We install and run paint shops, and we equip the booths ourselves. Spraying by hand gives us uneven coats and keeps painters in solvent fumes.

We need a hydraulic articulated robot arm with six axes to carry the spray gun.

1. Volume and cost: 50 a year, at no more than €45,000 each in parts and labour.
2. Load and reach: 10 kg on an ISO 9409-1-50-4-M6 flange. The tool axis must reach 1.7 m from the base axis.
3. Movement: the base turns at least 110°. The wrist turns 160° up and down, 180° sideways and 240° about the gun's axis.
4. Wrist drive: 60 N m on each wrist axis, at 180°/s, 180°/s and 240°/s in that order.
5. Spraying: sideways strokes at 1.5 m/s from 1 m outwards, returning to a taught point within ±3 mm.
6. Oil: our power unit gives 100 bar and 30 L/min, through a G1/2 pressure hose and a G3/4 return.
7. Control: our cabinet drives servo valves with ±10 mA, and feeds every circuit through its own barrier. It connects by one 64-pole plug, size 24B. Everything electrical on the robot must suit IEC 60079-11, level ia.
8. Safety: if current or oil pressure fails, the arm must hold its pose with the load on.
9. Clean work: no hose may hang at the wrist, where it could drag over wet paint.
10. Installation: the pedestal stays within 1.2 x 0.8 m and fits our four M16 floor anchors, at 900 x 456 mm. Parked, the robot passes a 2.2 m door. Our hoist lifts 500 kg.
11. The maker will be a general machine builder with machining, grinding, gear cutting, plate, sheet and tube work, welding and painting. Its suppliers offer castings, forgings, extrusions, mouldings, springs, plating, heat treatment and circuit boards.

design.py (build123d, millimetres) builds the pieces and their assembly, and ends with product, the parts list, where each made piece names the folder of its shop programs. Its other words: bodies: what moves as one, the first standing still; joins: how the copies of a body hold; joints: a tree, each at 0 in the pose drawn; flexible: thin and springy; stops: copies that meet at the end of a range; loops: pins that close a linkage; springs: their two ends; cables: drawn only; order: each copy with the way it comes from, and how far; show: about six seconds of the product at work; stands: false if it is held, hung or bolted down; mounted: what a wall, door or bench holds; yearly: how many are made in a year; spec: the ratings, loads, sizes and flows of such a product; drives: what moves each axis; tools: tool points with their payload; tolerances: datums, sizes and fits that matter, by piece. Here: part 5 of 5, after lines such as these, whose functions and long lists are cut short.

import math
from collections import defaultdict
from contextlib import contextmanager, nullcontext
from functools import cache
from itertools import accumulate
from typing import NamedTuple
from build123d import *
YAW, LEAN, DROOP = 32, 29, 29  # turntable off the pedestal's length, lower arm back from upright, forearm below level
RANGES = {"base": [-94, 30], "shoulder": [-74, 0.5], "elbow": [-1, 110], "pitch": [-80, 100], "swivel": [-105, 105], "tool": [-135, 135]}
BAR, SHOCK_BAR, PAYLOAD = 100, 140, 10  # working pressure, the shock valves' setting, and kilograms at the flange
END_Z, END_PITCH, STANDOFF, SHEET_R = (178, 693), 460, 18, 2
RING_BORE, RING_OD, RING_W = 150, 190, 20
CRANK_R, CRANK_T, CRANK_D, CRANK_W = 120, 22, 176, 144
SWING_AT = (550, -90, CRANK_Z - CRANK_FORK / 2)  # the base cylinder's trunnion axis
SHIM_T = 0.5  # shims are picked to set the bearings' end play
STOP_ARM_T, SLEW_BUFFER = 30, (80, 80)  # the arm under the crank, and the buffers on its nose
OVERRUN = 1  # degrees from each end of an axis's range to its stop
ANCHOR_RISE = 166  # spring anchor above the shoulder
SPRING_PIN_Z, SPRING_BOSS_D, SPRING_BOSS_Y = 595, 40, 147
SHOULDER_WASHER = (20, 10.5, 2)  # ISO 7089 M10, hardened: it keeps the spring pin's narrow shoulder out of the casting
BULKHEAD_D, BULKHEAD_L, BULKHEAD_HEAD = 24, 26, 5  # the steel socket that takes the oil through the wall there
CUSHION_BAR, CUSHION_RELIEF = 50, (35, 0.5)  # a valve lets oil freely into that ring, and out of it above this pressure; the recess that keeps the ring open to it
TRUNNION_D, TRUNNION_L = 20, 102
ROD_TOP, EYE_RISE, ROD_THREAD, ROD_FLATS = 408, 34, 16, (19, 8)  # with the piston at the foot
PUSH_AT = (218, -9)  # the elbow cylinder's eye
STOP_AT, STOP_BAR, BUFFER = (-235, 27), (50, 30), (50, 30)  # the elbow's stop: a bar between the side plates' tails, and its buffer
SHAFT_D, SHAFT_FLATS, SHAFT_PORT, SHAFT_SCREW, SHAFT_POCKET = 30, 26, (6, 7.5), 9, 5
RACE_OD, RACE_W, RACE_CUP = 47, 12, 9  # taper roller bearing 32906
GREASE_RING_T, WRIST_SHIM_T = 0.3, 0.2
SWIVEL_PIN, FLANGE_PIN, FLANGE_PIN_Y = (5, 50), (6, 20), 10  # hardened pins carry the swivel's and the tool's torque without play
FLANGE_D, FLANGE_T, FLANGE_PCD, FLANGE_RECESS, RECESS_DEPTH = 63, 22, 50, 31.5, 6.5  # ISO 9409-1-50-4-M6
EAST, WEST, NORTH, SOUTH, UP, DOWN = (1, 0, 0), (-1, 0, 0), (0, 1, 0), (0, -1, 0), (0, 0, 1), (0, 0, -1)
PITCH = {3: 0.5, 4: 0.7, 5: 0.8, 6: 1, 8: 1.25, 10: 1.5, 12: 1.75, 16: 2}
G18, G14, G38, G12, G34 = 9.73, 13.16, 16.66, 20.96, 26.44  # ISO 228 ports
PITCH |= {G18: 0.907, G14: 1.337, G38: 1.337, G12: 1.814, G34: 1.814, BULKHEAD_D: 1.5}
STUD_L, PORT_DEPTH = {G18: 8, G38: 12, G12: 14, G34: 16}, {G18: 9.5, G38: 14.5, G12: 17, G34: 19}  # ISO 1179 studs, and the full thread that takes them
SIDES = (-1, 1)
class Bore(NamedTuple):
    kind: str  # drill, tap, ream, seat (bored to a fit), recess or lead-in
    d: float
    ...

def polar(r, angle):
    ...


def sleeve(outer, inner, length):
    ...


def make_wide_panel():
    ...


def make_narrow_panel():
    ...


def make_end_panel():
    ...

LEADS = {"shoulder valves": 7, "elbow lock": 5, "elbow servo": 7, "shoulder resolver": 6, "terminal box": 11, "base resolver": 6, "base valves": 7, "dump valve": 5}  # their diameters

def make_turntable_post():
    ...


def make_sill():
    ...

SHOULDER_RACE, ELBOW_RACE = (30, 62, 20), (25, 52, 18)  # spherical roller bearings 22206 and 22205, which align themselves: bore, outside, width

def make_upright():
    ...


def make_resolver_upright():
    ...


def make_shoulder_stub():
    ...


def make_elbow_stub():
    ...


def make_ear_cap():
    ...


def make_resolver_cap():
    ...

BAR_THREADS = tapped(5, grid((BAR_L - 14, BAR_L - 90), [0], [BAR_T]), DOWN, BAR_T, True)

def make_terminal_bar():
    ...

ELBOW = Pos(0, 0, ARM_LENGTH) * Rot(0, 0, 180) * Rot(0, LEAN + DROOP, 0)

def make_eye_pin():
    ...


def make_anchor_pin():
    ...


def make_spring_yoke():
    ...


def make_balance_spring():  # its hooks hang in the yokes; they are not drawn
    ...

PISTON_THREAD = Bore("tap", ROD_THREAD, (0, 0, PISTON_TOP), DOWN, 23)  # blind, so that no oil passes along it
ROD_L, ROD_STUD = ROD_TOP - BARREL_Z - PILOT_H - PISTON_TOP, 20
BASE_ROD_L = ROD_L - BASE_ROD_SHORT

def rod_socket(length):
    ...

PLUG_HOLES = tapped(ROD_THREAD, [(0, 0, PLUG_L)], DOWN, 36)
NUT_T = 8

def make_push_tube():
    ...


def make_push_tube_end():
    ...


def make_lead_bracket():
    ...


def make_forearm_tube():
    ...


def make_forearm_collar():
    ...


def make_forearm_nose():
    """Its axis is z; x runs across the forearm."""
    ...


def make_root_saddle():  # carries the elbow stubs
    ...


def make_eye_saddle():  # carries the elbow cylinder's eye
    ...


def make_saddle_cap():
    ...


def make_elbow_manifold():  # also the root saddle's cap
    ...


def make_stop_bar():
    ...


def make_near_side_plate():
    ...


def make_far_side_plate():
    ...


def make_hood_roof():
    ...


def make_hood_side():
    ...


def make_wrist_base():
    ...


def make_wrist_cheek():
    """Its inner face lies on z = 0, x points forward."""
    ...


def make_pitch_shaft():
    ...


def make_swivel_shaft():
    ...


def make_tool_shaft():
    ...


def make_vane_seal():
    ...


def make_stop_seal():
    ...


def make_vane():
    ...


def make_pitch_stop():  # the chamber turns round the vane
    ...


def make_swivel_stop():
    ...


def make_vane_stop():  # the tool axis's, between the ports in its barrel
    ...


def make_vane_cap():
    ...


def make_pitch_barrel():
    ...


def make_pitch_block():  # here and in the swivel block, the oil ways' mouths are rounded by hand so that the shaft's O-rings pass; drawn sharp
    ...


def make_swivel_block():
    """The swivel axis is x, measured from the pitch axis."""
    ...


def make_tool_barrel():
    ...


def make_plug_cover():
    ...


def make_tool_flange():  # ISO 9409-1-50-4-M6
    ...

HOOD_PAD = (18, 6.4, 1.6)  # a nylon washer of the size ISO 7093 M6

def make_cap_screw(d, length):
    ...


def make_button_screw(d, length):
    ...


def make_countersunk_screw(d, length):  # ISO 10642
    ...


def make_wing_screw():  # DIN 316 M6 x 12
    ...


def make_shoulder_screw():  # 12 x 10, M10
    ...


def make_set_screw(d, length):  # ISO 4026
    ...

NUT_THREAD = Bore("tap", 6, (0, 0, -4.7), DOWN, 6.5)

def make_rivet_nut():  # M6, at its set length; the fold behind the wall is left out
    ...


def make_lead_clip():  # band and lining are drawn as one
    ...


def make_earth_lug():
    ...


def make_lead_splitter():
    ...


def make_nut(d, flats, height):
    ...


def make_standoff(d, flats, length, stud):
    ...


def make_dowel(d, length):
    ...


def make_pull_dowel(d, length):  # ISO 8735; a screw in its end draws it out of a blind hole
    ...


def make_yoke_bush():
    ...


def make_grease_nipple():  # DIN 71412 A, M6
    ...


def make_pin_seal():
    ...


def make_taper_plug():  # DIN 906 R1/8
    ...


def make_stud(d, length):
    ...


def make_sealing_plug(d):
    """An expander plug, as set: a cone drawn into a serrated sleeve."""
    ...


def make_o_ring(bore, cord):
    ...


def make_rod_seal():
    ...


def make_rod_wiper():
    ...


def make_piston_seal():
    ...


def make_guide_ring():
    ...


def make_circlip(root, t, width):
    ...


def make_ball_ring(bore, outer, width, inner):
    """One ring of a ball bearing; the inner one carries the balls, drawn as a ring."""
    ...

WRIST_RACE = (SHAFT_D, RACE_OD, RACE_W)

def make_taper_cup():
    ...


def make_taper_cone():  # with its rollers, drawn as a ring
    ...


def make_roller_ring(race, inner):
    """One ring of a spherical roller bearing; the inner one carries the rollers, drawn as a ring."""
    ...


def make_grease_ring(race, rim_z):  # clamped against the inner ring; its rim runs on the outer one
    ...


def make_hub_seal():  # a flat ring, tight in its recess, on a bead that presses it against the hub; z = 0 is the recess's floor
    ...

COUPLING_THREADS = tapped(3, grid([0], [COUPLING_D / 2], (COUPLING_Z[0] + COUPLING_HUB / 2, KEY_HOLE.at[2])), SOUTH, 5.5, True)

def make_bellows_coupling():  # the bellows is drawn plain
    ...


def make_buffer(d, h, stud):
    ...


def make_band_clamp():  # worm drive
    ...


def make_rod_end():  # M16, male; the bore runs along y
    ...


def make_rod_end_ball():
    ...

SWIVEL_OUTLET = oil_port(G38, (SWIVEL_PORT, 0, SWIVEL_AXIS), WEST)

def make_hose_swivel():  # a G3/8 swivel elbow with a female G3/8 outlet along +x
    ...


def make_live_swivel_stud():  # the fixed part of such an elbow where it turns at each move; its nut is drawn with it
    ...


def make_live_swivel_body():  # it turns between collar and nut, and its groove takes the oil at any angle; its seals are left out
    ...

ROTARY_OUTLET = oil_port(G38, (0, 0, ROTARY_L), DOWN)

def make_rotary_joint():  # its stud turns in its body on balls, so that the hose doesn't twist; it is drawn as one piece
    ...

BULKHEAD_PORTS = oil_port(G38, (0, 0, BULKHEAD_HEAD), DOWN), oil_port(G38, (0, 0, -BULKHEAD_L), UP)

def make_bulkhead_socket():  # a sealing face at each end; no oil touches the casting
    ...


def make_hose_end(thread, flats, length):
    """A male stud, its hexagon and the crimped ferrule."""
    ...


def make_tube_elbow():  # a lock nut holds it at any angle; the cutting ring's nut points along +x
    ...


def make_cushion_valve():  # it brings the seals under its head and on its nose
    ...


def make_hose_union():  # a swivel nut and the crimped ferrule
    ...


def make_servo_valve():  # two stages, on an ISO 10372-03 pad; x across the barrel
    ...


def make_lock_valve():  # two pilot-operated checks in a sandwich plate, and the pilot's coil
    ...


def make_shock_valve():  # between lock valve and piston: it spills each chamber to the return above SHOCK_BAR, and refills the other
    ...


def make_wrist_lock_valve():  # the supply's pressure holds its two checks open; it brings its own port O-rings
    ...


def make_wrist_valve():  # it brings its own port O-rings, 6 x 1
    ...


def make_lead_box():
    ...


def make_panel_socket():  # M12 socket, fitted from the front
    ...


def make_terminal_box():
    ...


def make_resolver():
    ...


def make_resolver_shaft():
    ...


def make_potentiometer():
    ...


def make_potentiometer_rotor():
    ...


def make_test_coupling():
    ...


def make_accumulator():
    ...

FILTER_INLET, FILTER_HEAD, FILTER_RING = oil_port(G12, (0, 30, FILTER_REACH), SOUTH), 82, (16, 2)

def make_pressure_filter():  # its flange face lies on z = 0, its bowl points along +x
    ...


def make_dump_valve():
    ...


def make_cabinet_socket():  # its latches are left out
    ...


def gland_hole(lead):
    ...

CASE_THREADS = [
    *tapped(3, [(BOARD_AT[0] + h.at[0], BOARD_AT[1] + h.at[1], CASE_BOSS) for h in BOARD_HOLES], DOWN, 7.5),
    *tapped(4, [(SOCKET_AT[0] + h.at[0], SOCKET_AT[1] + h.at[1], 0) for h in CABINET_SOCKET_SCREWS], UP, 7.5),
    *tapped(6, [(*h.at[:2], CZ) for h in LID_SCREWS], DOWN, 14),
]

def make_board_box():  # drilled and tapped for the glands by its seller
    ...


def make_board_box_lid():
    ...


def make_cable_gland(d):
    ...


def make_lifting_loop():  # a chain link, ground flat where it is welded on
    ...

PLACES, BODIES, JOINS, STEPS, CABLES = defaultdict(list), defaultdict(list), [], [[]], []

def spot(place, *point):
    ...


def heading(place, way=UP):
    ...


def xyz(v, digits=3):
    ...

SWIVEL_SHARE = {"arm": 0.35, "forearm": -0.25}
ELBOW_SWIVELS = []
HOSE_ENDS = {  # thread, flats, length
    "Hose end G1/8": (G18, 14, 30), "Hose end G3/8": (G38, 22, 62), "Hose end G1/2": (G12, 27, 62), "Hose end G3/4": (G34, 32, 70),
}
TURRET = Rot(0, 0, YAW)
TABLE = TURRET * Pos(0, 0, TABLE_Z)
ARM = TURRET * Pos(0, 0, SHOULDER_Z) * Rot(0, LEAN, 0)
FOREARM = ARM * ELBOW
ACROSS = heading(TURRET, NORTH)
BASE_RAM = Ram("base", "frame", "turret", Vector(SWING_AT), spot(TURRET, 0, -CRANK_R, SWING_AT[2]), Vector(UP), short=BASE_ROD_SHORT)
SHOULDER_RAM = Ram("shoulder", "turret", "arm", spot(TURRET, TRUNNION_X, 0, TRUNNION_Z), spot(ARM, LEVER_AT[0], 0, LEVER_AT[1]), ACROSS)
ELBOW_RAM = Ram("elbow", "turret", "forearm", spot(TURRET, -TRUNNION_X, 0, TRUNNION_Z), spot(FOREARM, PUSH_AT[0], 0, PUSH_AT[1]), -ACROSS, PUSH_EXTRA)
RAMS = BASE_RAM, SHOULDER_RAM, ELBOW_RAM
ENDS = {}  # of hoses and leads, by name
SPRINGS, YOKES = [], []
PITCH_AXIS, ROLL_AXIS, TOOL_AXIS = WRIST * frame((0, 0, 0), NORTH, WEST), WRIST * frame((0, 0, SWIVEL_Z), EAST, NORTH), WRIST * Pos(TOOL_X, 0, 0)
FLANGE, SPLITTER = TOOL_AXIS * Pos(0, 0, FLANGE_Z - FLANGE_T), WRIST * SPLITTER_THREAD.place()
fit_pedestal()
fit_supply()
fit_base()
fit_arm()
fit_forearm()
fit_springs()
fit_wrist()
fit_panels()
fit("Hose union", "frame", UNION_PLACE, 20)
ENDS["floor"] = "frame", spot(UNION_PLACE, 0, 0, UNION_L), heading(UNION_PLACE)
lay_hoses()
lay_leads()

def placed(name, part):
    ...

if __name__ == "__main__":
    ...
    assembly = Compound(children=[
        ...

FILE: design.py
        *placed("Shoulder stub", make_shoulder_stub()),  # Shoulder stub
        *placed("Sill", make_sill()),  # Sill
        *placed("Upright", make_upright()),  # Upright
        *placed("Resolver upright", make_resolver_upright()),  # Resolver upright
        *placed("Eye pin", make_eye_pin()),  # Eye pin
        *placed("Push tube", make_push_tube()),  # Push tube
        *placed("Push tube end", make_push_tube_end()),  # Push tube end
        *placed("Lead bracket", make_lead_bracket()),  # Lead bracket
        *placed("Turntable post", make_turntable_post()),  # Turntable post
        *placed("Root saddle", make_root_saddle()),  # Root saddle
        *placed("Near side plate", make_near_side_plate()),  # Near side plate
        *placed("Eye saddle", make_eye_saddle()),  # Eye saddle
        *placed("Stop bar", make_stop_bar()),  # Stop bar
        *placed("Far side plate", make_far_side_plate()),  # Far side plate
        *placed("Forearm tube", make_forearm_tube()),  # Forearm tube
        *placed("Forearm collar", make_forearm_collar()),  # Forearm collar
        *placed("Forearm nose", make_forearm_nose()),  # Forearm nose
        *placed("Elbow manifold", make_elbow_manifold()),  # Elbow manifold
        *placed("Saddle cap", make_saddle_cap()),  # Saddle cap
        *placed("Elbow stub", make_elbow_stub()),  # Elbow stub
        *placed("Terminal bar", make_terminal_bar()),  # Terminal bar
        *placed("Ear cap", make_ear_cap()),  # Ear cap
        *placed("Resolver cap", make_resolver_cap()),  # Resolver cap
        *placed("Hood roof", make_hood_roof()),  # Hood roof
        *placed("Hood side", make_hood_side()),  # Hood side
        *placed("Spring yoke", make_spring_yoke()),  # Spring yoke
        *placed("Anchor pin", make_anchor_pin()),  # Anchor pin
        *placed("Balance spring", make_balance_spring()),  # Balance spring
        *placed("Pitch block", make_pitch_block()),  # Pitch block
        *placed("Pitch barrel", make_pitch_barrel()),  # Pitch barrel
        *placed("Vane stop", make_vane_stop()),  # Vane stop
        *placed("Pitch stop", make_pitch_stop()),  # Pitch stop
        *placed("Swivel stop", make_swivel_stop()),  # Swivel stop
        *placed("NBR stop seal", make_stop_seal()),  # NBR stop seal
        *placed("NBR vane seal", make_vane_seal()),  # NBR vane seal
        *placed("Pitch shaft", make_pitch_shaft()),  # Pitch shaft
        *placed("Vane", make_vane()),  # Vane
        *placed("Vane cap", make_vane_cap()),  # Vane cap
        *placed("Swivel block", make_swivel_block()),  # Swivel block
        *placed("Swivel shaft", make_swivel_shaft()),  # Swivel shaft
        *placed("Tool barrel", make_tool_barrel()),  # Tool barrel
        *placed("Plug cover", make_plug_cover()),  # Plug cover
        *placed("Tool shaft", make_tool_shaft()),  # Tool shaft
        *placed("Tool flange", make_tool_flange()),  # Tool flange
        *placed("Wrist cheek", make_wrist_cheek()),  # Wrist cheek
        *placed("Wrist base", make_wrist_base()),  # Wrist base
        *placed("Wide panel", make_wide_panel()),  # Wide panel
        *placed("Narrow panel", make_narrow_panel()),  # Narrow panel
        *placed("End panel", make_end_panel()),  # End panel
        *placed("Accumulator", make_accumulator()),  # Accumulator
        *placed("Band clamp", make_band_clamp()),  # Band clamp
        *placed("Base bearing inner", make_ball_ring(RING_BORE, RING_OD, RING_W, True)),  # Base bearing inner
        *placed("Base bearing outer", make_ball_ring(RING_BORE, RING_OD, RING_W, False)),  # Base bearing outer
        *placed("Bellows coupling", make_bellows_coupling()),  # Bellows coupling
        *placed("Black lead box", make_lead_box()),  # Black lead box
        *placed("Blanking screw M8x12", make_button_screw(8, 12)),  # Blanking screw M8x12
        *placed("Board box", make_board_box()),  # Board box
        *placed("Board box lid", make_board_box_lid()),  # Board box lid
        *placed("Bulkhead socket", make_bulkhead_socket()),  # Bulkhead socket
        *placed("Button screw M6x12", make_button_screw(6, 12)),  # Button screw M6x12
        *placed("Button screw M6x16", make_button_screw(6, 16)),  # Button screw M6x16
        *placed("Cabinet socket", make_cabinet_socket()),  # Cabinet socket
        *placed("Cable gland M16", make_cable_gland(16)),  # Cable gland M16
        *placed("Cable gland M20", make_cable_gland(20)),  # Cable gland M20
        *placed("Circlip 12", make_circlip(11.5, 1, 1.8)),  # Circlip 12
        *placed("Circlip 16", make_circlip(15.2, 1, 2.2)),  # Circlip 16
        *placed("Circlip 30", make_circlip(28.6, 1.5, 3.5)),  # Circlip 30
        *placed("Countersunk screw M10x40", make_countersunk_screw(10, 40)),  # Countersunk screw M10x40
        *placed("Countersunk screw M12x45", make_countersunk_screw(12, 45)),  # Countersunk screw M12x45
        *placed("Cover screw M5x8", make_button_screw(5, 8)),  # Cover screw M5x8
        *placed("Cushion valve", make_cushion_valve()),  # Cushion valve
        *placed("Dowel 5x20", make_dowel(5, 20)),  # Dowel 5x20
        *placed("Dowel 5x40", make_dowel(5, 40)),  # Dowel 5x40
        *placed("Dowel 8x40", make_dowel(8, 40)),  # Dowel 8x40
        *placed("Dowel 10x20", make_dowel(10, 20)),  # Dowel 10x20
        *placed("Dowel 10x40", make_dowel(10, 40)),  # Dowel 10x40
        *placed("Dowel 16x40", make_dowel(16, 40)),  # Dowel 16x40
        *placed("Dump valve", make_dump_valve()),  # Dump valve
        *placed("Earth lug", make_earth_lug()),  # Earth lug
        *placed("Elbow bearing inner", make_roller_ring(ELBOW_RACE, True)),  # Elbow bearing inner
        *placed("Elbow bearing outer", make_roller_ring(ELBOW_RACE, False)),  # Elbow bearing outer
        *placed("Elbow grease ring", make_grease_ring(ELBOW_RACE, ELBOW_RACE[2])),  # Elbow grease ring
        *placed("Grease nipple", make_grease_nipple()),  # Grease nipple
        *placed("Grease ring", make_grease_ring(SHOULDER_RACE, SHOULDER_RACE[2])),  # Grease ring
        *placed("Guide ring", make_guide_ring()),  # Guide ring
        *placed("Hood pad", sleeve(*HOOD_PAD)),  # Hood pad
        *placed("Hose end G1/2", make_hose_end(*HOSE_ENDS["Hose end G1/2"])),  # Hose end G1/2
        *placed("Hose end G1/8", make_hose_end(*HOSE_ENDS["Hose end G1/8"])),  # Hose end G1/8
        *placed("Hose end G3/4", make_hose_end(*HOSE_ENDS["Hose end G3/4"])),  # Hose end G3/4
        *placed("Hose union", make_hose_union()),  # Hose union
        *placed("Hose end G3/8", make_hose_end(*HOSE_ENDS["Hose end G3/8"])),  # Hose end G3/8
        *placed("Hose swivel", make_hose_swivel()),  # Hose swivel
        *placed("Hub seal", make_hub_seal()),  # Hub seal
        *placed("Lead box", make_lead_box()),  # Lead box
        *placed("Lead clip", make_lead_clip()),  # Lead clip
        *placed("Lead splitter", make_lead_splitter()),  # Lead splitter
        *placed("Lifting loop", make_lifting_loop()),  # Lifting loop
        *placed("Lock nut M16", make_nut(16, 24, NUT_T)),  # Lock nut M16
        *placed("Lock valve", make_lock_valve()),  # Lock valve
        *placed("O-ring 4x1", make_o_ring(4, 1)),  # O-ring 4x1
        *placed("O-ring 7x1.5", make_o_ring(7, 1.5)),  # O-ring 7x1.5
        *placed("O-ring 10x1.5", make_o_ring(10, 1.5)),  # O-ring 10x1.5
        *placed("O-ring 7.5x1.5", make_o_ring(7.5, 1.5)),  # O-ring 7.5x1.5
        *placed("O-ring 16x2", make_o_ring(*FILTER_RING)),  # O-ring 16x2
        *placed("O-ring 26.5x2", make_o_ring(26.5, 2)),  # O-ring 26.5x2
        *placed("O-ring 44x2", make_o_ring(44, 2)),  # O-ring 44x2
        *placed("O-ring 55x2", make_o_ring(55, 2)),  # O-ring 55x2
        *placed("Panel nut", make_nut(16, 24, NUT_T)),  # Panel nut
        *placed("Panel socket", make_panel_socket()),  # Panel socket
        *placed("Pin seal", make_pin_seal()),  # Pin seal
        *placed("Piston seal", make_piston_seal()),  # Piston seal
        *placed("Potentiometer", make_potentiometer()),  # Potentiometer
        *placed("Potentiometer rotor", make_potentiometer_rotor()),  # Potentiometer rotor
        *placed("Pressure filter", make_pressure_filter()),  # Pressure filter
        *placed("Pull dowel 5x50", make_pull_dowel(*SWIVEL_PIN)),  # Pull dowel 5x50
        *placed("Pull dowel 6x20", make_pull_dowel(*FLANGE_PIN)),  # Pull dowel 6x20
        *placed("Resolver", make_resolver()),  # Resolver
        *placed("Resolver shaft", make_resolver_shaft()),  # Resolver shaft
        *placed("Rivet nut", make_rivet_nut()),  # Rivet nut
        *placed("Rod end", make_rod_end()),  # Rod end
        *placed("Rod end ball", make_rod_end_ball()),  # Rod end ball
        *placed("Rod seal", make_rod_seal()),  # Rod seal
        *placed("Rod wiper", make_rod_wiper()),  # Rod wiper
        *placed("Rotary joint", make_rotary_joint()),  # Rotary joint
        *placed("Screw M3x8", make_cap_screw(3, 8)),  # Screw M3x8
        *placed("Screw M3x10", make_cap_screw(3, 10)),  # Screw M3x10
        *placed("Screw M3x35", make_cap_screw(3, 35)),  # Screw M3x35
        *placed("Screw M4x12", make_cap_screw(4, 12)),  # Screw M4x12
        *placed("Screw M4x20", make_cap_screw(4, 20)),  # Screw M4x20
        *placed("Screw M4x25", make_cap_screw(4, 25)),  # Screw M4x25
        *placed("Screw M4x40", make_cap_screw(4, 40)),  # Screw M4x40
        *placed("Screw M5x12", make_cap_screw(5, 12)),  # Screw M5x12
        *placed("Screw M5x16", make_cap_screw(5, 16)),  # Screw M5x16
        *placed("Screw M5x20", make_cap_screw(5, 20)),  # Screw M5x20
        *placed("Screw M5x35", make_cap_screw(5, 35)),  # Screw M5x35
        *placed("Screw M5x65", make_cap_screw(5, 65)),  # Screw M5x65
        *placed("Screw M5x70", make_cap_screw(5, 70)),  # Screw M5x70
        *placed("Screw M5x80", make_cap_screw(5, 80)),  # Screw M5x80
        *placed("Screw M6x20", make_cap_screw(6, 20)),  # Screw M6x20
        *placed("Screw M6x30", make_cap_screw(6, 30)),  # Screw M6x30
        *placed("Screw M6x45", make_cap_screw(6, 45)),  # Screw M6x45
        *placed("Screw M6x50", make_cap_screw(6, 50)),  # Screw M6x50
        *placed("Screw M6x70", make_cap_screw(6, 70)),  # Screw M6x70
        *placed("Screw M6x80", make_cap_screw(6, 80)),  # Screw M6x80
        *placed("Screw M8x20", make_cap_screw(8, 20)),  # Screw M8x20
        *placed("Screw M8x30", make_cap_screw(8, 30)),  # Screw M8x30
        *placed("Screw M8x40", make_cap_screw(8, 40)),  # Screw M8x40
        *placed("Screw M8x45", make_cap_screw(8, 45)),  # Screw M8x45
        *placed("Screw M8x60", make_cap_screw(8, 60)),  # Screw M8x60
        *placed("Screw M8x80", make_cap_screw(8, 80)),  # Screw M8x80
        *placed("Screw M8x100", make_cap_screw(8, 100)),  # Screw M8x100
        *placed("Screw M10x30", make_cap_screw(10, 30)),  # Screw M10x30
        *placed("Screw M10x35", make_cap_screw(10, 35)),  # Screw M10x35
        *placed("Screw M10x60", make_cap_screw(10, 60)),  # Screw M10x60
        *placed("Screw M10x120", make_cap_screw(10, 120)),  # Screw M10x120
        *placed("Screw M12x45", make_cap_screw(12, 45)),  # Screw M12x45
        *placed("Sealing plug 4", make_sealing_plug(4)),  # Sealing plug 4
        *placed("Sealing plug 6", make_sealing_plug(6)),  # Sealing plug 6
        *placed("Sealing plug 7", make_sealing_plug(7)),  # Sealing plug 7
        *placed("Sealing plug 10", make_sealing_plug(10)),  # Sealing plug 10
        *placed("Servo valve", make_servo_valve()),  # Servo valve
        *placed("Set screw M3x5", make_set_screw(3, 5)),  # Set screw M3x5
        *placed("Shim ring", sleeve(ELBOW_RACE[1] - 0.1, 42, SHIM_T)),  # Shim ring
        *placed("Shock valve", make_shock_valve()),  # Shock valve
        *placed("Shoulder bearing inner", make_roller_ring(SHOULDER_RACE, True)),  # Shoulder bearing inner
        *placed("Shoulder bearing outer", make_roller_ring(SHOULDER_RACE, False)),  # Shoulder bearing outer
        *placed("Shoulder screw", make_shoulder_screw()),  # Shoulder screw
        *placed("Shoulder shim", sleeve(SHOULDER_RACE[1] - 0.1, 50, SHIM_T)),  # Shoulder shim
        *placed("Shoulder washer", sleeve(*SHOULDER_WASHER)),  # Shoulder washer
        *placed("Slew buffer", make_buffer(*SLEW_BUFFER, (12, 30))),  # Slew buffer
        *placed("Standoff M6x18", make_standoff(6, 10, STANDOFF, 12)),  # Standoff M6x18
        *placed("Stop buffer", make_buffer(*BUFFER, (10, 25))),  # Stop buffer
        *placed("Stud M16x60", make_stud(16, 60)),  # Stud M16x60
        *placed("Taper plug", make_taper_plug()),  # Taper plug
        *placed("Terminal box", make_terminal_box()),  # Terminal box
        *placed("Test coupling", make_test_coupling()),  # Test coupling
        *placed("Trunnion bush", sleeve(TRUNNION_D + 3, TRUNNION_D, 20)),  # Trunnion bush
        *placed("Live swivel body", make_live_swivel_body()),  # Live swivel body
        *placed("Live swivel stud", make_live_swivel_stud()),  # Live swivel stud
        *placed("Tube elbow", make_tube_elbow()),  # Tube elbow
        *placed("Wing screw", make_wing_screw()),  # Wing screw
        *placed("Wrist bearing inner", make_taper_cone()),  # Wrist bearing inner
        *placed("Wrist bearing outer", make_taper_cup()),  # Wrist bearing outer
        *placed("Wrist grease ring", make_grease_ring(WRIST_RACE, RACE_CUP)),  # Wrist grease ring
        *placed("Wrist lock valve", make_wrist_lock_valve()),  # Wrist lock valve
        *placed("Wrist shim", sleeve(42, SHAFT_D + 0.1, WRIST_SHIM_T)),  # Wrist shim
        *placed("Wrist valve", make_wrist_valve()),  # Wrist valve
        *placed("Yoke bush", make_yoke_bush()),  # Yoke bush
    ])


# ================================================================ the product
STEEL, C45, CHROMOLY, LIGHT, SHEET = "mild steel S235", "steel C45", "alloy steel 42CrMo4", "aluminium 6061-T6", "steel DC01"
CREAM, ORANGE, WHITE, DARK, YELLOW_ZINC = "#e9e6d2 paint", "#f0620f paint", "#eeeee6 paint", "#3c4650 anodised aluminium", "#b09a48 zinc steel"


def made(material, finish, *names, **words):
    return {name: {"folder": name.lower().replace(" ", "_"), "material": material, "finish": finish, **words} for name in names}


def bought(title, material, finish, grams, *threads):
    return {"bought": title, "material": material, "finish": finish, "grams": grams, **({"threads": list(threads)} if threads else {})}


def stud_thread(d, length, top=0, pitch=None):
    return {"male": True, "d": d, "pitch": pitch or PITCH[d], "from": [0, 0, top], "to": [0, 0, top - length]}


def port_thread(size):
    return stud_thread(size, STUD_L[size])


def hole_thread(h, pitch=None):
    return {"male": False, "d": h.d, "pitch": pitch or PITCH[h.d], "from": xyz(h.at), "to": xyz(h.point(h.depth))}


def unit(title, material, finish, parts):
    return {name: bought(title, material, finish, grams) for name, grams in parts.items()}


def standard(prefix, title, **words):
    return {name: {"bought": title + name[len(prefix):], **words} for name in PLACES if name.startswith(prefix)}


def hinge(name, on, moves, at, axis, **words):
    return {"name": name, "type": "hinge", "on": on, "moves": moves, "at": xyz(at), "axis": xyz(axis, 6), **words}


def axis_of(name, on, moves, place, way, **words):
    return hinge(name, on, moves, place.position, heading(place, way), range=RANGES[name], **words)

def base_stroke(angle):
    eye = spot(TURRET * Rot(0, 0, angle), 0, -CRANK_R, SWING_AT[2])
    return round((eye - BASE_RAM.foot).length - (BASE_RAM.eye - BASE_RAM.foot).length, 1)


SLEW_STOPS = [angle + s * OVERRUN for s, angle in zip(SIDES, RANGES["base"])]


def cylinder_joints(ram, **words):
    stroke = {"name": f"{ram.name} stroke", "type": "slide", "on": ram.barrel, "moves": ram.rod, "at": xyz(ram.eye), "axis": xyz(heading(ram.place), 6), "range": ram.travel, **words}
    return hinge(f"{ram.name} trunnion", ram.base, ram.barrel, ram.foot, ram.pin), stroke


def flow(inlet, outlet, bore):
    """Oil from one hose's end to another's."""
    return {"of": "hydraulic oil", "bar": BAR, **{key: xyz(at - way * 4) for key, (_, at, way) in (("in", inlet), ("out", outlet))}, "bore": bore}


def elbow_stroke(shoulder, elbow):
    eye = spot(ARM * Rot(0, shoulder, 0) * ELBOW * Rot(0, -elbow, 0), PUSH_AT[0], 0, PUSH_AT[1])
    return round((eye - ELBOW_RAM.foot).length - (ELBOW_RAM.eye - ELBOW_RAM.foot).length, 1) + 0.0


def yoke_swing(shoulder):
    """Of the lower and the upper yoke, which stay in line with their springs."""
    def slant(lean):
        x, z = polar(SPRING_PIN_Z, 90 - lean)
        return math.degrees(math.atan2(x, z - ANCHOR_RISE))
    swing = slant(LEAN + shoulder) - slant(LEAN)
    return xyz((swing, swing - shoulder), 1)


LOWER_SWING, UPPER_SWING = map(list, zip(*map(yoke_swing, RANGES["shoulder"])))


def reach_to(seconds, shoulder, elbow, **axes):
    """A move of the show. The elbow's angle is set by its cylinder's stroke."""
    yokes = {name: angle for pair in YOKES for name, angle in zip(pair, yoke_swing(shoulder))}
    swivels = {name: round(SWIVEL_SHARE[link] * elbow) for name, link, _ in ELBOW_SWIVELS}
    return {"move": {"shoulder": shoulder, "elbow stroke": elbow_stroke(shoulder, elbow), **axes, **yokes, **swivels}, "seconds": seconds}


product = {
    "name": "Servo-hydraulic painting robot",
    "yearly": 50,
    "pieces": {
        **made(STEEL, CREAM, "Left leg", "Right leg", "Frame post", "Long rail", "Short rail", "End rail", "Cross rail", "Foot", "Deck", "Bay lid", "Shelf", "Anchor plate", "Anchor rail", "Anchor bush", "Stop post"),
        **made(SHEET, CREAM, "Wide panel", "Narrow panel", "End panel"),
        **made(STEEL, CREAM, "Bearing housing", "Turntable", "Sill", "Upright", "Resolver upright"),
        **made(LIGHT, CREAM, "Turntable post", "Left bracket", "Right bracket"),
        **made(C45, "blackened steel", "Spindle", "Crank", "Drive pin"),
        **made(CHROMOLY, "steel", "Shoulder stub", "Elbow stub", "Eye pin", "Crank pin", "Trunnion pin", "Pitch shaft", "Swivel shaft", "Tool shaft"),
        **made(STEEL, "zinc steel", "Resolver strap", "Resolver hanger", "Lead bracket", "Terminal bar", "Oil tube"),
        **made(STEEL, YELLOW_ZINC, "Spring yoke"),
        **made(SHEET, "steel", "Base shim"),
        **made(C45, ORANGE, "Anchor pin"),
        **made("aluminium A356", ORANGE, "Lower arm"),
        **made(LIGHT, ORANGE, "Shoulder lug", "Ear cap", "Resolver cap", "Push tube", "Forearm tube", "Forearm collar", "Forearm nose", "Near side plate", "Far side plate"),
        **made(LIGHT, ORANGE, "Push tube end", threads=[hole_thread(h) for h in PLUG_HOLES]),
        **made("phosphor bronze", ORANGE, "Rod gland"),
        **made(LIGHT, "aluminium", "Supply manifold", "Distributor", "Cylinder barrel", "Cylinder foot", "Cylinder head", "Root saddle", "Eye saddle", "Saddle cap", "Elbow manifold", "Stop bar", "Resolver mount"),
        **made(LIGHT, "aluminium", "Stop arm", "Hanger post", "Plug cover"),
        **made("aluminium 7075-T6", "aluminium", "Wrist base", "Wrist cheek", "Pitch block", "Swivel block", "Vane cap", "Tool flange"),
        **made("aluminium 7075-T6", DARK, "Pitch barrel", "Tool barrel"),
        **made("phosphor bronze", "bronze", "Vane", "Vane stop", "Pitch stop", "Swivel stop"),
        **made("rubber NBR", "black rubber", "NBR vane seal", "NBR stop seal"),
        **made("cast iron", "cast iron", "Piston", threads=[hole_thread(PISTON_THREAD)]),
        **made("hardened shaft steel", "chrome", "Piston rod", threads=[stud_thread(ROD_THREAD, ROD_STUD - 3, -3), hole_thread(rod_socket(ROD_L))]),
        **made("hardened shaft steel", "chrome", "Base rod", threads=[stud_thread(ROD_THREAD, ROD_STUD - 3, -3), hole_thread(rod_socket(BASE_ROD_L))]),
        **made("aluminium 5052-H32", WHITE, "Hood roof", "Hood side"),
        **made("aluminium 5052-H32", ORANGE, "Arm cover"),
        **made("spring steel", "black paint", "Balance spring"),
        **made("FR4", "green plastic", "Junction board"),
        **standard("Screw ", "ISO4762 ", finish="blackened steel"),
        **standard("Button screw ", "ISO7380 ", finish="blackened steel"),
        **standard("Cover screw ", "ISO7380 ", finish="zinc steel"),
        **standard("Blanking screw ", "ISO7380 ", finish=CREAM),
        **standard("Countersunk screw ", "ISO10642 ", finish="zinc steel"),
        **standard("Set screw ", "ISO4026 "),
        **standard("Dowel ", "ISO2338 "),
        **{f"Dowel {d}x40": bought(f"hardened dowel pin ISO 8734 {d} x 40, m6", "steel", "steel", grams) for d, grams in ((5, 6.2), (16, 63))},  # these carry the vane stops and the stop arm
        **standard("O-ring ", "ORING "),
        "O-ring 26.5x2": {"bought": "ORING 26.5x2", "material": "rubber NBR, 90 Shore A"},  # hard enough to bridge the gap round the vane shafts
        **{f"Pull dowel {d}x{length}": bought(f"hardened dowel pin ISO 8735 {d} x {length}, m6, with a pulling thread", "steel", "steel", grams) for (d, length), grams in ((SWIVEL_PIN, 7.4), (FLANGE_PIN, 4))},
        **{name: bought(f"expander sealing plug {name.split()[-1]} mm, 350 bar", "steel", "zinc steel", round(int(name.split()[-1]) ** 2 / 40, 1)) for name in PLACES if name.startswith("Sealing plug")},
        **{name: bought(f"hydraulic {name[0].lower()}{name[1:]}, union nut and male stud, 250 bar", "steel", "zinc steel", round(flats * flats * length / 220), port_thread(thread)) for name, (thread, flats, length) in HOSE_ENDS.items()},
        **{f"Cable gland M{d}": bought(f"brass cable gland M{d} x 1.5, cable {grips} mm, IP68", "brass", "chrome", grams, stud_thread(d, 6, pitch=1.5)) for d, grips, grams in ((16, "5 to 9", 24), (20, "7 to 13", 42))},
        "Lock nut M16": {"bought": "ISO4035 M16"},
        "Panel nut": {"bought": "ISO4035 M16x1.5"},
        "Stud M16x60": {"bought": "ROD M16x60"},
        "Circlip 12": bought("shaft circlip DIN 471 12 x 1, groove 11.5 x 1.1", "spring steel", "blackened steel", 0.5) | {"flexible": True},
        "Circlip 16": bought("shaft circlip DIN 471 16 x 1, groove 15.2 x 1.1", "spring steel", "blackened steel", 0.8) | {"flexible": True},
        "Circlip 30": bought("shaft circlip DIN 471 30 x 1.5, groove 28.6 x 1.6", "spring steel", "blackened steel", 3.3) | {"flexible": True},
        "Standoff M6x18": bought("male-female hexagon standoff M6 x 18 + 12, 10 across flats, steel", "steel", "zinc steel", 12, stud_thread(6, 12), hole_thread(Bore("tap", 6, (0, 0, STANDOFF), DOWN, 13.5))),
        "Wing screw": bought("wing screw M6 x 12, DIN 316", "steel", "zinc steel", 12, stud_thread(6, 12)),
        "Shoulder screw": bought("shoulder screw 12 x 10, M10, 10.9", "steel", YELLOW_ZINC, 31, stud_thread(10, 16)),
        "Shoulder washer": bought("hardened washer ISO 7089 M10, 10.5 x 20 x 2, 300 HV", "steel", YELLOW_ZINC, 3.6),
        "Rivet nut": bought("steel rivet nut M6 with a flat head, as set in a 3 mm wall", "steel", "zinc steel", 4.3, hole_thread(NUT_THREAD)),
        "Lead clip": bought("rubber-lined steel cable clip for a bundle of 20, screw M6", "steel", "zinc steel", 15),
        "Earth lug": bought("crimp lug for a 2.5 mm2 earth wire, screw M6", "copper", "zinc steel", 1.5),
        "Lead splitter": bought("moulded cable splitter, one lead to six, stud M5", "PA6", "black plastic", 10, stud_thread(5, 7)),
        "Shim ring": bought("shim ring 42 x 52 x 0.5, steel, DIN 988", "steel", "steel", 3),
        "Shoulder shim": bought("shim ring 50 x 62 x 0.5, steel, DIN 988", "steel", "steel", 4),
        "Wrist shim": bought("shim ring 30 x 42 x 0.2, steel, DIN 988", "steel", "steel", 1),
        "Hood pad": bought("nylon washer 6.4 x 18 x 1.6", "PA6", "white plastic", 0.4),
        "Grease nipple": bought("grease nipple DIN 71412 A M6", "steel", "blackened steel", 3.1, stud_thread(6, 5.5)),
        "Taper plug": bought("taper screw plug DIN 906 R1/8", "steel", "zinc steel", 3.5, port_thread(G18)),
        "Pin seal": bought("single-lip grease seal 6 x 12 x 2, NBR", "rubber", "black rubber", 0.3),
        "Yoke bush": bought("flanged composite bush 12 x 14 x 9, steel and PTFE", "steel", "steel", 4),
        "Tube elbow": bought("hydraulic adjustable elbow coupling, stud G3/8, cutting ring for tube 12, 250 bar", "steel", "zinc steel", 95, port_thread(G38)),
        "Cushion valve": bought(f"screw-in hydraulic relief valve G1/4 with a reverse free-flow check, 15 L/min, set to {CUSHION_BAR} bar, 350 bar", "steel", "zinc steel", 28, stud_thread(G14, 8)),
        "Slew buffer": bought("cellular polyurethane buffer 80 x 80, 700 J at 31 kN, stud M12", "TPU", "#d8c890 plastic", 400, stud_thread(12, 30)),
        **{name: bought(f"sheet-metal sealing ring for {race}", "steel", "zinc steel", grams) for name, race, grams in (("Grease ring", 22206, 5), ("Elbow grease ring", 22205, 3.5), ("Wrist grease ring", 32906, 2))},
        "Bellows coupling": bought("metal bellows coupling 16 x 24, bores 6, 0.5 N m", "aluminium", "aluminium", 9, *[hole_thread(h._replace(depth=5)) for h in COUPLING_THREADS]),
        "Stop buffer": bought("polyurethane stop buffer 50 x 30, 92 Shore A, stud M10", "TPU", "black rubber", 105, stud_thread(10, 25)),
        "Band clamp": bought("worm-drive hose clip 40 to 60, 12 wide", "stainless steel", "chrome", 25),
        "Lifting loop": bought("weld-on lifting link 7 mm, 500 kg", "steel", CREAM, 40),
        "Trunnion bush": bought("wrapped composite bush 20 x 23 x 20", "steel", "steel", 15),
        "Piston seal": bought("hydraulic piston seal 40 x 32 x 4, double-acting, 250 bar", "TPU", "blue plastic", 2),
        "Guide ring": bought("piston guide ring ISO 10766, 40 x 1.55 x 4, split, bronze-filled PTFE", "PTFE", "#6b4a2b plastic", 2.2) | {"flexible": True},
        "Hub seal": bought("axial face seal 30 x 36 x 2.5, polyurethane, 200 bar", "TPU", "blue plastic", 0.7),
        "Rod wiper": bought("press-in rod wiper 22 x 30 x 4, polyurethane", "TPU", "blue plastic", 1.5),
        "Rod seal": bought("hydraulic rod seal 22 x 30 x 5, polyurethane u-cup, 400 bar", "TPU", "blue plastic", 2),
        **unit("thin section bearing 150 x 190 x 20, radial, 61 kN, sealed", "steel", "steel", {"Base bearing outer": 529, "Base bearing inner": 616}),
        **unit("spherical roller bearing 22206, 30 x 62 x 20", "steel", "steel", {"Shoulder bearing outer": 100, "Shoulder bearing inner": 190}),
        **unit("spherical roller bearing 22205, 25 x 52 x 18", "steel", "steel", {"Elbow bearing outer": 62, "Elbow bearing inner": 118}),
        **unit("taper roller bearing 32906, 30 x 47 x 12", "steel", "steel", {"Wrist bearing outer": 22, "Wrist bearing inner": 50}),
        "Rod end": bought("rod end M16, male, right-hand, bore 16, 23.2 kN", "steel", "zinc steel", 132, stud_thread(16, 40, -26)),
        "Rod end ball": bought("rod end M16, male, right-hand, bore 16, 23.2 kN", "steel", "steel", 53),
        **unit("brushless resolver size 15, 7 V 5 kHz, flanged, Ex ia", "aluminium", "black paint", {"Resolver": 140, "Resolver shaft": 12}),
        **unit("hollow-shaft potentiometer 5 k, 10 V, bore 30, 340 deg", "PBT-GF30", "#b8b8b4 plastic", {"Potentiometer": 22, "Potentiometer rotor": 5}),
        "Hose union": bought("hydraulic hose union DN19, crimped, with swivel nut, 100 bar", "steel", "zinc steel", 330),
        "Hose swivel": bought("hydraulic swivel elbow G3/8, 250 bar", "steel", YELLOW_ZINC, 230, port_thread(G38), hole_thread(SWIVEL_OUTLET)),
        "Live swivel stud": bought("hydraulic swivel elbow G3/8 for oscillating duty, 250 bar", "steel", YELLOW_ZINC, 90, port_thread(G38)),
        "Live swivel body": bought("hydraulic swivel elbow G3/8 for oscillating duty, 250 bar", "steel", YELLOW_ZINC, 140, hole_thread(SWIVEL_OUTLET)),
        "Rotary joint": bought("hydraulic in-line rotary joint G3/8, 250 bar", "steel", "zinc steel", 190, port_thread(G38), hole_thread(ROTARY_OUTLET)),
        "Bulkhead socket": bought("hydraulic bulkhead socket M24 x 1.5, G3/8 female at both ends, 250 bar", "steel", YELLOW_ZINC, 70, stud_thread(BULKHEAD_D, BULKHEAD_L), *map(hole_thread, BULKHEAD_PORTS)),
        "Test coupling": bought("hydraulic test coupling G1/8 with cap", "steel", "zinc steel", 55, port_thread(G18)),
        "Servo valve": bought("two-stage servo valve ISO 10372-03, 20 L/min, 210 bar, 10 mA, Ex ia", "aluminium", "#d8d2a8 paint", 480),
        "Lock valve": bought("sandwich lock valve ISO 10372-03, two pilot checks, 24 V 1 W Ex ia pilot", "aluminium", "aluminium", 360),
        "Shock valve": bought(f"sandwich shock valve ISO 10372-03, two reliefs set to {SHOCK_BAR} bar, two make-up checks", "aluminium", "aluminium", 240),
        "Wrist lock valve": bought(f"miniature sandwich lock valve, two checks piloted by the supply, cross reliefs set to {SHOCK_BAR} bar", "aluminium", "aluminium", 35),
        "Wrist valve": bought("miniature servo valve, 6 L/min, 210 bar, 10 mA, Ex ia", "aluminium", "#55684a paint", 95),
        "Lead box": bought("die-cast junction box 58 x 72 x 34 with partitioned Ex i terminals", "aluminium", "#8c8c96 paint", 130),
        "Black lead box": bought("die-cast junction box 58 x 72 x 34 with partitioned Ex i terminals, black", "aluminium", "black paint", 130),
        "Terminal box": bought("die-cast terminal box 116 x 78 x 26, 24 partitioned Ex i ways", "aluminium", YELLOW_ZINC, 260, *[hole_thread(Bore("tap", 5, (*h.at[:2], 0), DOWN, 12)) for h in BAR_THREADS]),
        "Board box": bought("die-cast enclosure 260 x 160 x 90, IP66, base", "aluminium", "#8c8c96 paint", 1400, *map(hole_thread, CASE_THREADS), *[hole_thread(gland_hole(lead), 1.5) for lead in LEADS]),
        "Board box lid": bought("die-cast enclosure 260 x 160 x 90, IP66, lid with NBR gasket", "aluminium", "#8c8c96 paint", 650),
        "Panel socket": bought("M12 panel feed-through socket, 4 poles, 4 A", "brass", "zinc steel", 28, stud_thread(16, 10, pitch=1.5)),
        "Cabinet socket": bought("rectangular bulkhead socket size 24B, 64 poles and earth, 10 A, IP65", "aluminium", "#8c8c96 paint", 260),
        "Accumulator": bought("diaphragm accumulator 0.75 L, 210 bar, G1/2", "steel", "black paint", 2800, port_thread(G12)),
        "Pressure filter": bought("pressure filter 3 micron, 40 L/min, 210 bar, flange-mounted, inlet G1/2", "aluminium", "#2a4a80 paint", 1600, hole_thread(FILTER_INLET)),
        "Dump valve": bought("two-stage solenoid dump valve, 24 V 1 W Ex ia pilot, normally open, 210 bar", "steel", "black paint", 900),
    },
    "bodies": dict(BODIES),
    "joins": JOINS,
    "joints": [
        axis_of("base", "frame", "turret", TABLE, UP),
        # The shoulder has its whole range up to this stroke of the elbow's cylinder; beyond it the elbow's buffer ends the lean.
        axis_of("shoulder", "turret", "arm", ARM, NORTH, after={"elbow stroke": math.floor(elbow_stroke(RANGES["shoulder"][0], RANGES["elbow"][1]))}),
        *cylinder_joints(ELBOW_RAM, after={"shoulder": 0}),  # while the shoulder's cylinder holds, its stroke sets the forearm's slope, through about 80 degrees
        axis_of("elbow", "arm", "forearm", FOREARM, SOUTH),  # that slope and the shoulder's lean together; with the arm forward it ends on the buffer
        axis_of("pitch", "forearm", "pitch", PITCH_AXIS, UP),
        axis_of("swivel", "pitch", "swivel", ROLL_AXIS, UP),
        axis_of("tool", "swivel", "tool", TOOL_AXIS, UP),
        *cylinder_joints(BASE_RAM, range=sorted(map(base_stroke, SLEW_STOPS))),  # its piston never bottoms: the stroke is longer than the crank's throw
        *cylinder_joints(SHOULDER_RAM),
        *[joint for lower, upper, low, high in YOKES for joint in (hinge(lower, "turret", lower, low, ACROSS, range=LOWER_SWING), hinge(upper, "arm", upper, high, ACROSS, range=UPPER_SWING))],
        *[hinge(name, link, name, at, heading(FOREARM, SOUTH), slack=True) for name, link, at in ELBOW_SWIVELS],  # free on its stud and captive under its nut; only its hose turns it
    ],
    "stops": [
        *[{"joint": "base", "at": at, "between": [f"Slew buffer-{k}", f"Stop post-{3 - k}"]} for k, at in enumerate(SLEW_STOPS, 1)],
        *[{"joint": f"{ram.name} stroke", "at": at, "between": [f"Piston-{k}", f"Cylinder {name}-{k}"]} for k, ram in enumerate(RAMS[1:], 2) for at, name in zip(ram.travel, ("foot", "head"))],
        {"joint": "elbow", "at": RANGES["elbow"][1], "between": ["Stop bar-1", "Stop buffer-1"]},
    ],
    "loops": [{"between": [ram.rod, ram.link], "at": xyz(ram.eye), "axis": xyz(ram.pin, 6)} for ram in RAMS],
    "springs": SPRINGS,
    # Oil: 100 bar, 30 L/min from the power unit, through filter, accumulator and dump valve; pressure runs on the near side, return on the far side.
    # Rails, all intrinsically safe (Ex ia) for the paint booth: each comes from its own fused barrier in the cabinet, through the cabinet socket and the passive junction board:
    #   4 x 24 V 42 mA, switched one by one, and all cut by the two-channel stop circuit: the pilots of the dump valve (opens without current) and of the three lock valves (shut without current)
    #   10 V 6 mA with its own return, which the stop circuit leaves on: the three wrist potentiometers
    #   7 V 5 kHz 0.1 A, which it leaves on too: the three resolvers; their sine and cosine go back to the cabinet's converters
    #   6 x 10 mA, from the cabinet's servo amplifiers: the coils of the six servo valves; the stop circuit sets them to null
    # No two of these 14 circuits share a return or a plug. In the cabinet socket an empty pole lies between them, and in the leads each has its own earthed screen.
    # Leads: the dump valve, the base valves and the base resolver have one each inside the pedestal; five pass through the spindle, to the shoulder valves, the elbow's
    # servo valve, its lock valve, the shoulder resolver and the terminal box; from there one goes to the elbow resolver and one down the forearm to a splitter for the wrist's valves and potentiometers.
    # On each cylinder a lead box feeds the lock valve's coil. The wrist's lock valves have no lead: they shut when the dump valve drops the pressure.
    # An earth wire from the cabinet socket ends on a screw of its own in the frame.
    "cables": CABLES,
    "order": STEPS[0],
    # The vanes give 79 N m, less their seals' friction. Cylinders of 40 / 22 pull 8.8 kN and push 12.6 kN: their peak holds for pushing only
    # Each "brake" is a lock valve, which traps the oil; above 140 bar it slips through a relief valve
    "drives": [
        *[{"joint": f"{ram.name} stroke", "by": [f"Cylinder barrel-{k}", f"Piston-{k}"], "rated": 8800, "peak": 12600, "speed": 220, "brake": True} for k, ram in enumerate(RAMS, 1)],
        *[{"joint": name, "by": [case, f"{name.capitalize()} shaft-1"], "rated": 60, "peak": 70, "speed": speed, "brake": True}
          for name, case, speed in (("pitch", "Pitch barrel-1", 180), ("swivel", "Swivel block-1", 180), ("tool", "Tool barrel-1", 240))],
    ],
    "tools": [{"on": "Tool flange-1", "at": xyz(FLANGE.position), "payload_kg": PAYLOAD}],
    "show": [
        reach_to(1.3, -25, 75, pitch=-70),
        reach_to(1.3, -25, 75, base=-70, swivel=45, tool=90),
        reach_to(0.8, -50, 68, pitch=-40),
        reach_to(1.5, -50, 68, base=15, swivel=-45, tool=-90),
        reach_to(1.5, 0, 0, base=0, pitch=0, swivel=0, tool=0),
    ],
    # Uprights and sills are set in line on a mandrel, the strap is centred on the crank's bore and the hanger on the drive pin, and the wrist's shafts are screwed home; the dowel holes are then reamed through both pieces.
    "tolerances": {"together": [
        ["Sill", "Turntable"], ["Sill", "Upright"], ["Sill", "Resolver upright"], ["Crank", "Resolver strap"], ["Crank", "Stop arm"], ["Hanger post", "Resolver hanger"],
        ["Pitch block", "Swivel shaft"], ["Tool flange", "Tool shaft"],
    ]},
    "stands": False,
    "mounted": [f"Foot-{k}" for k in range(1, 5)],
    "spec": {
        "grams": 375000,
        "volts": 24,
        "mates": [["Tool flange-1", f"PCD {FLANGE_PCD}"]],
        "loads": [{"on": "Tool flange-1", "newtons": 10 * PAYLOAD, "way": list(DOWN), "at": xyz(FLANGE.position)}, *[{"in": f"Cylinder barrel-{k}", "bar": BAR} for k in range(1, 4)]],
        "flows": [
            flow(ENDS["pump"], ENDS["outlets"][0], 8), flow(ENDS["spindle", -1], ENDS["riser", -1], 8), flow(ENDS["spindle", -1], ENDS["shoulder", -1][0], 8),
            flow(ENDS["shoulder", -1][1], ENDS["shoulder", 1][1], 4), flow(*ENDS["wrist"], 3),
        ],
    },
}
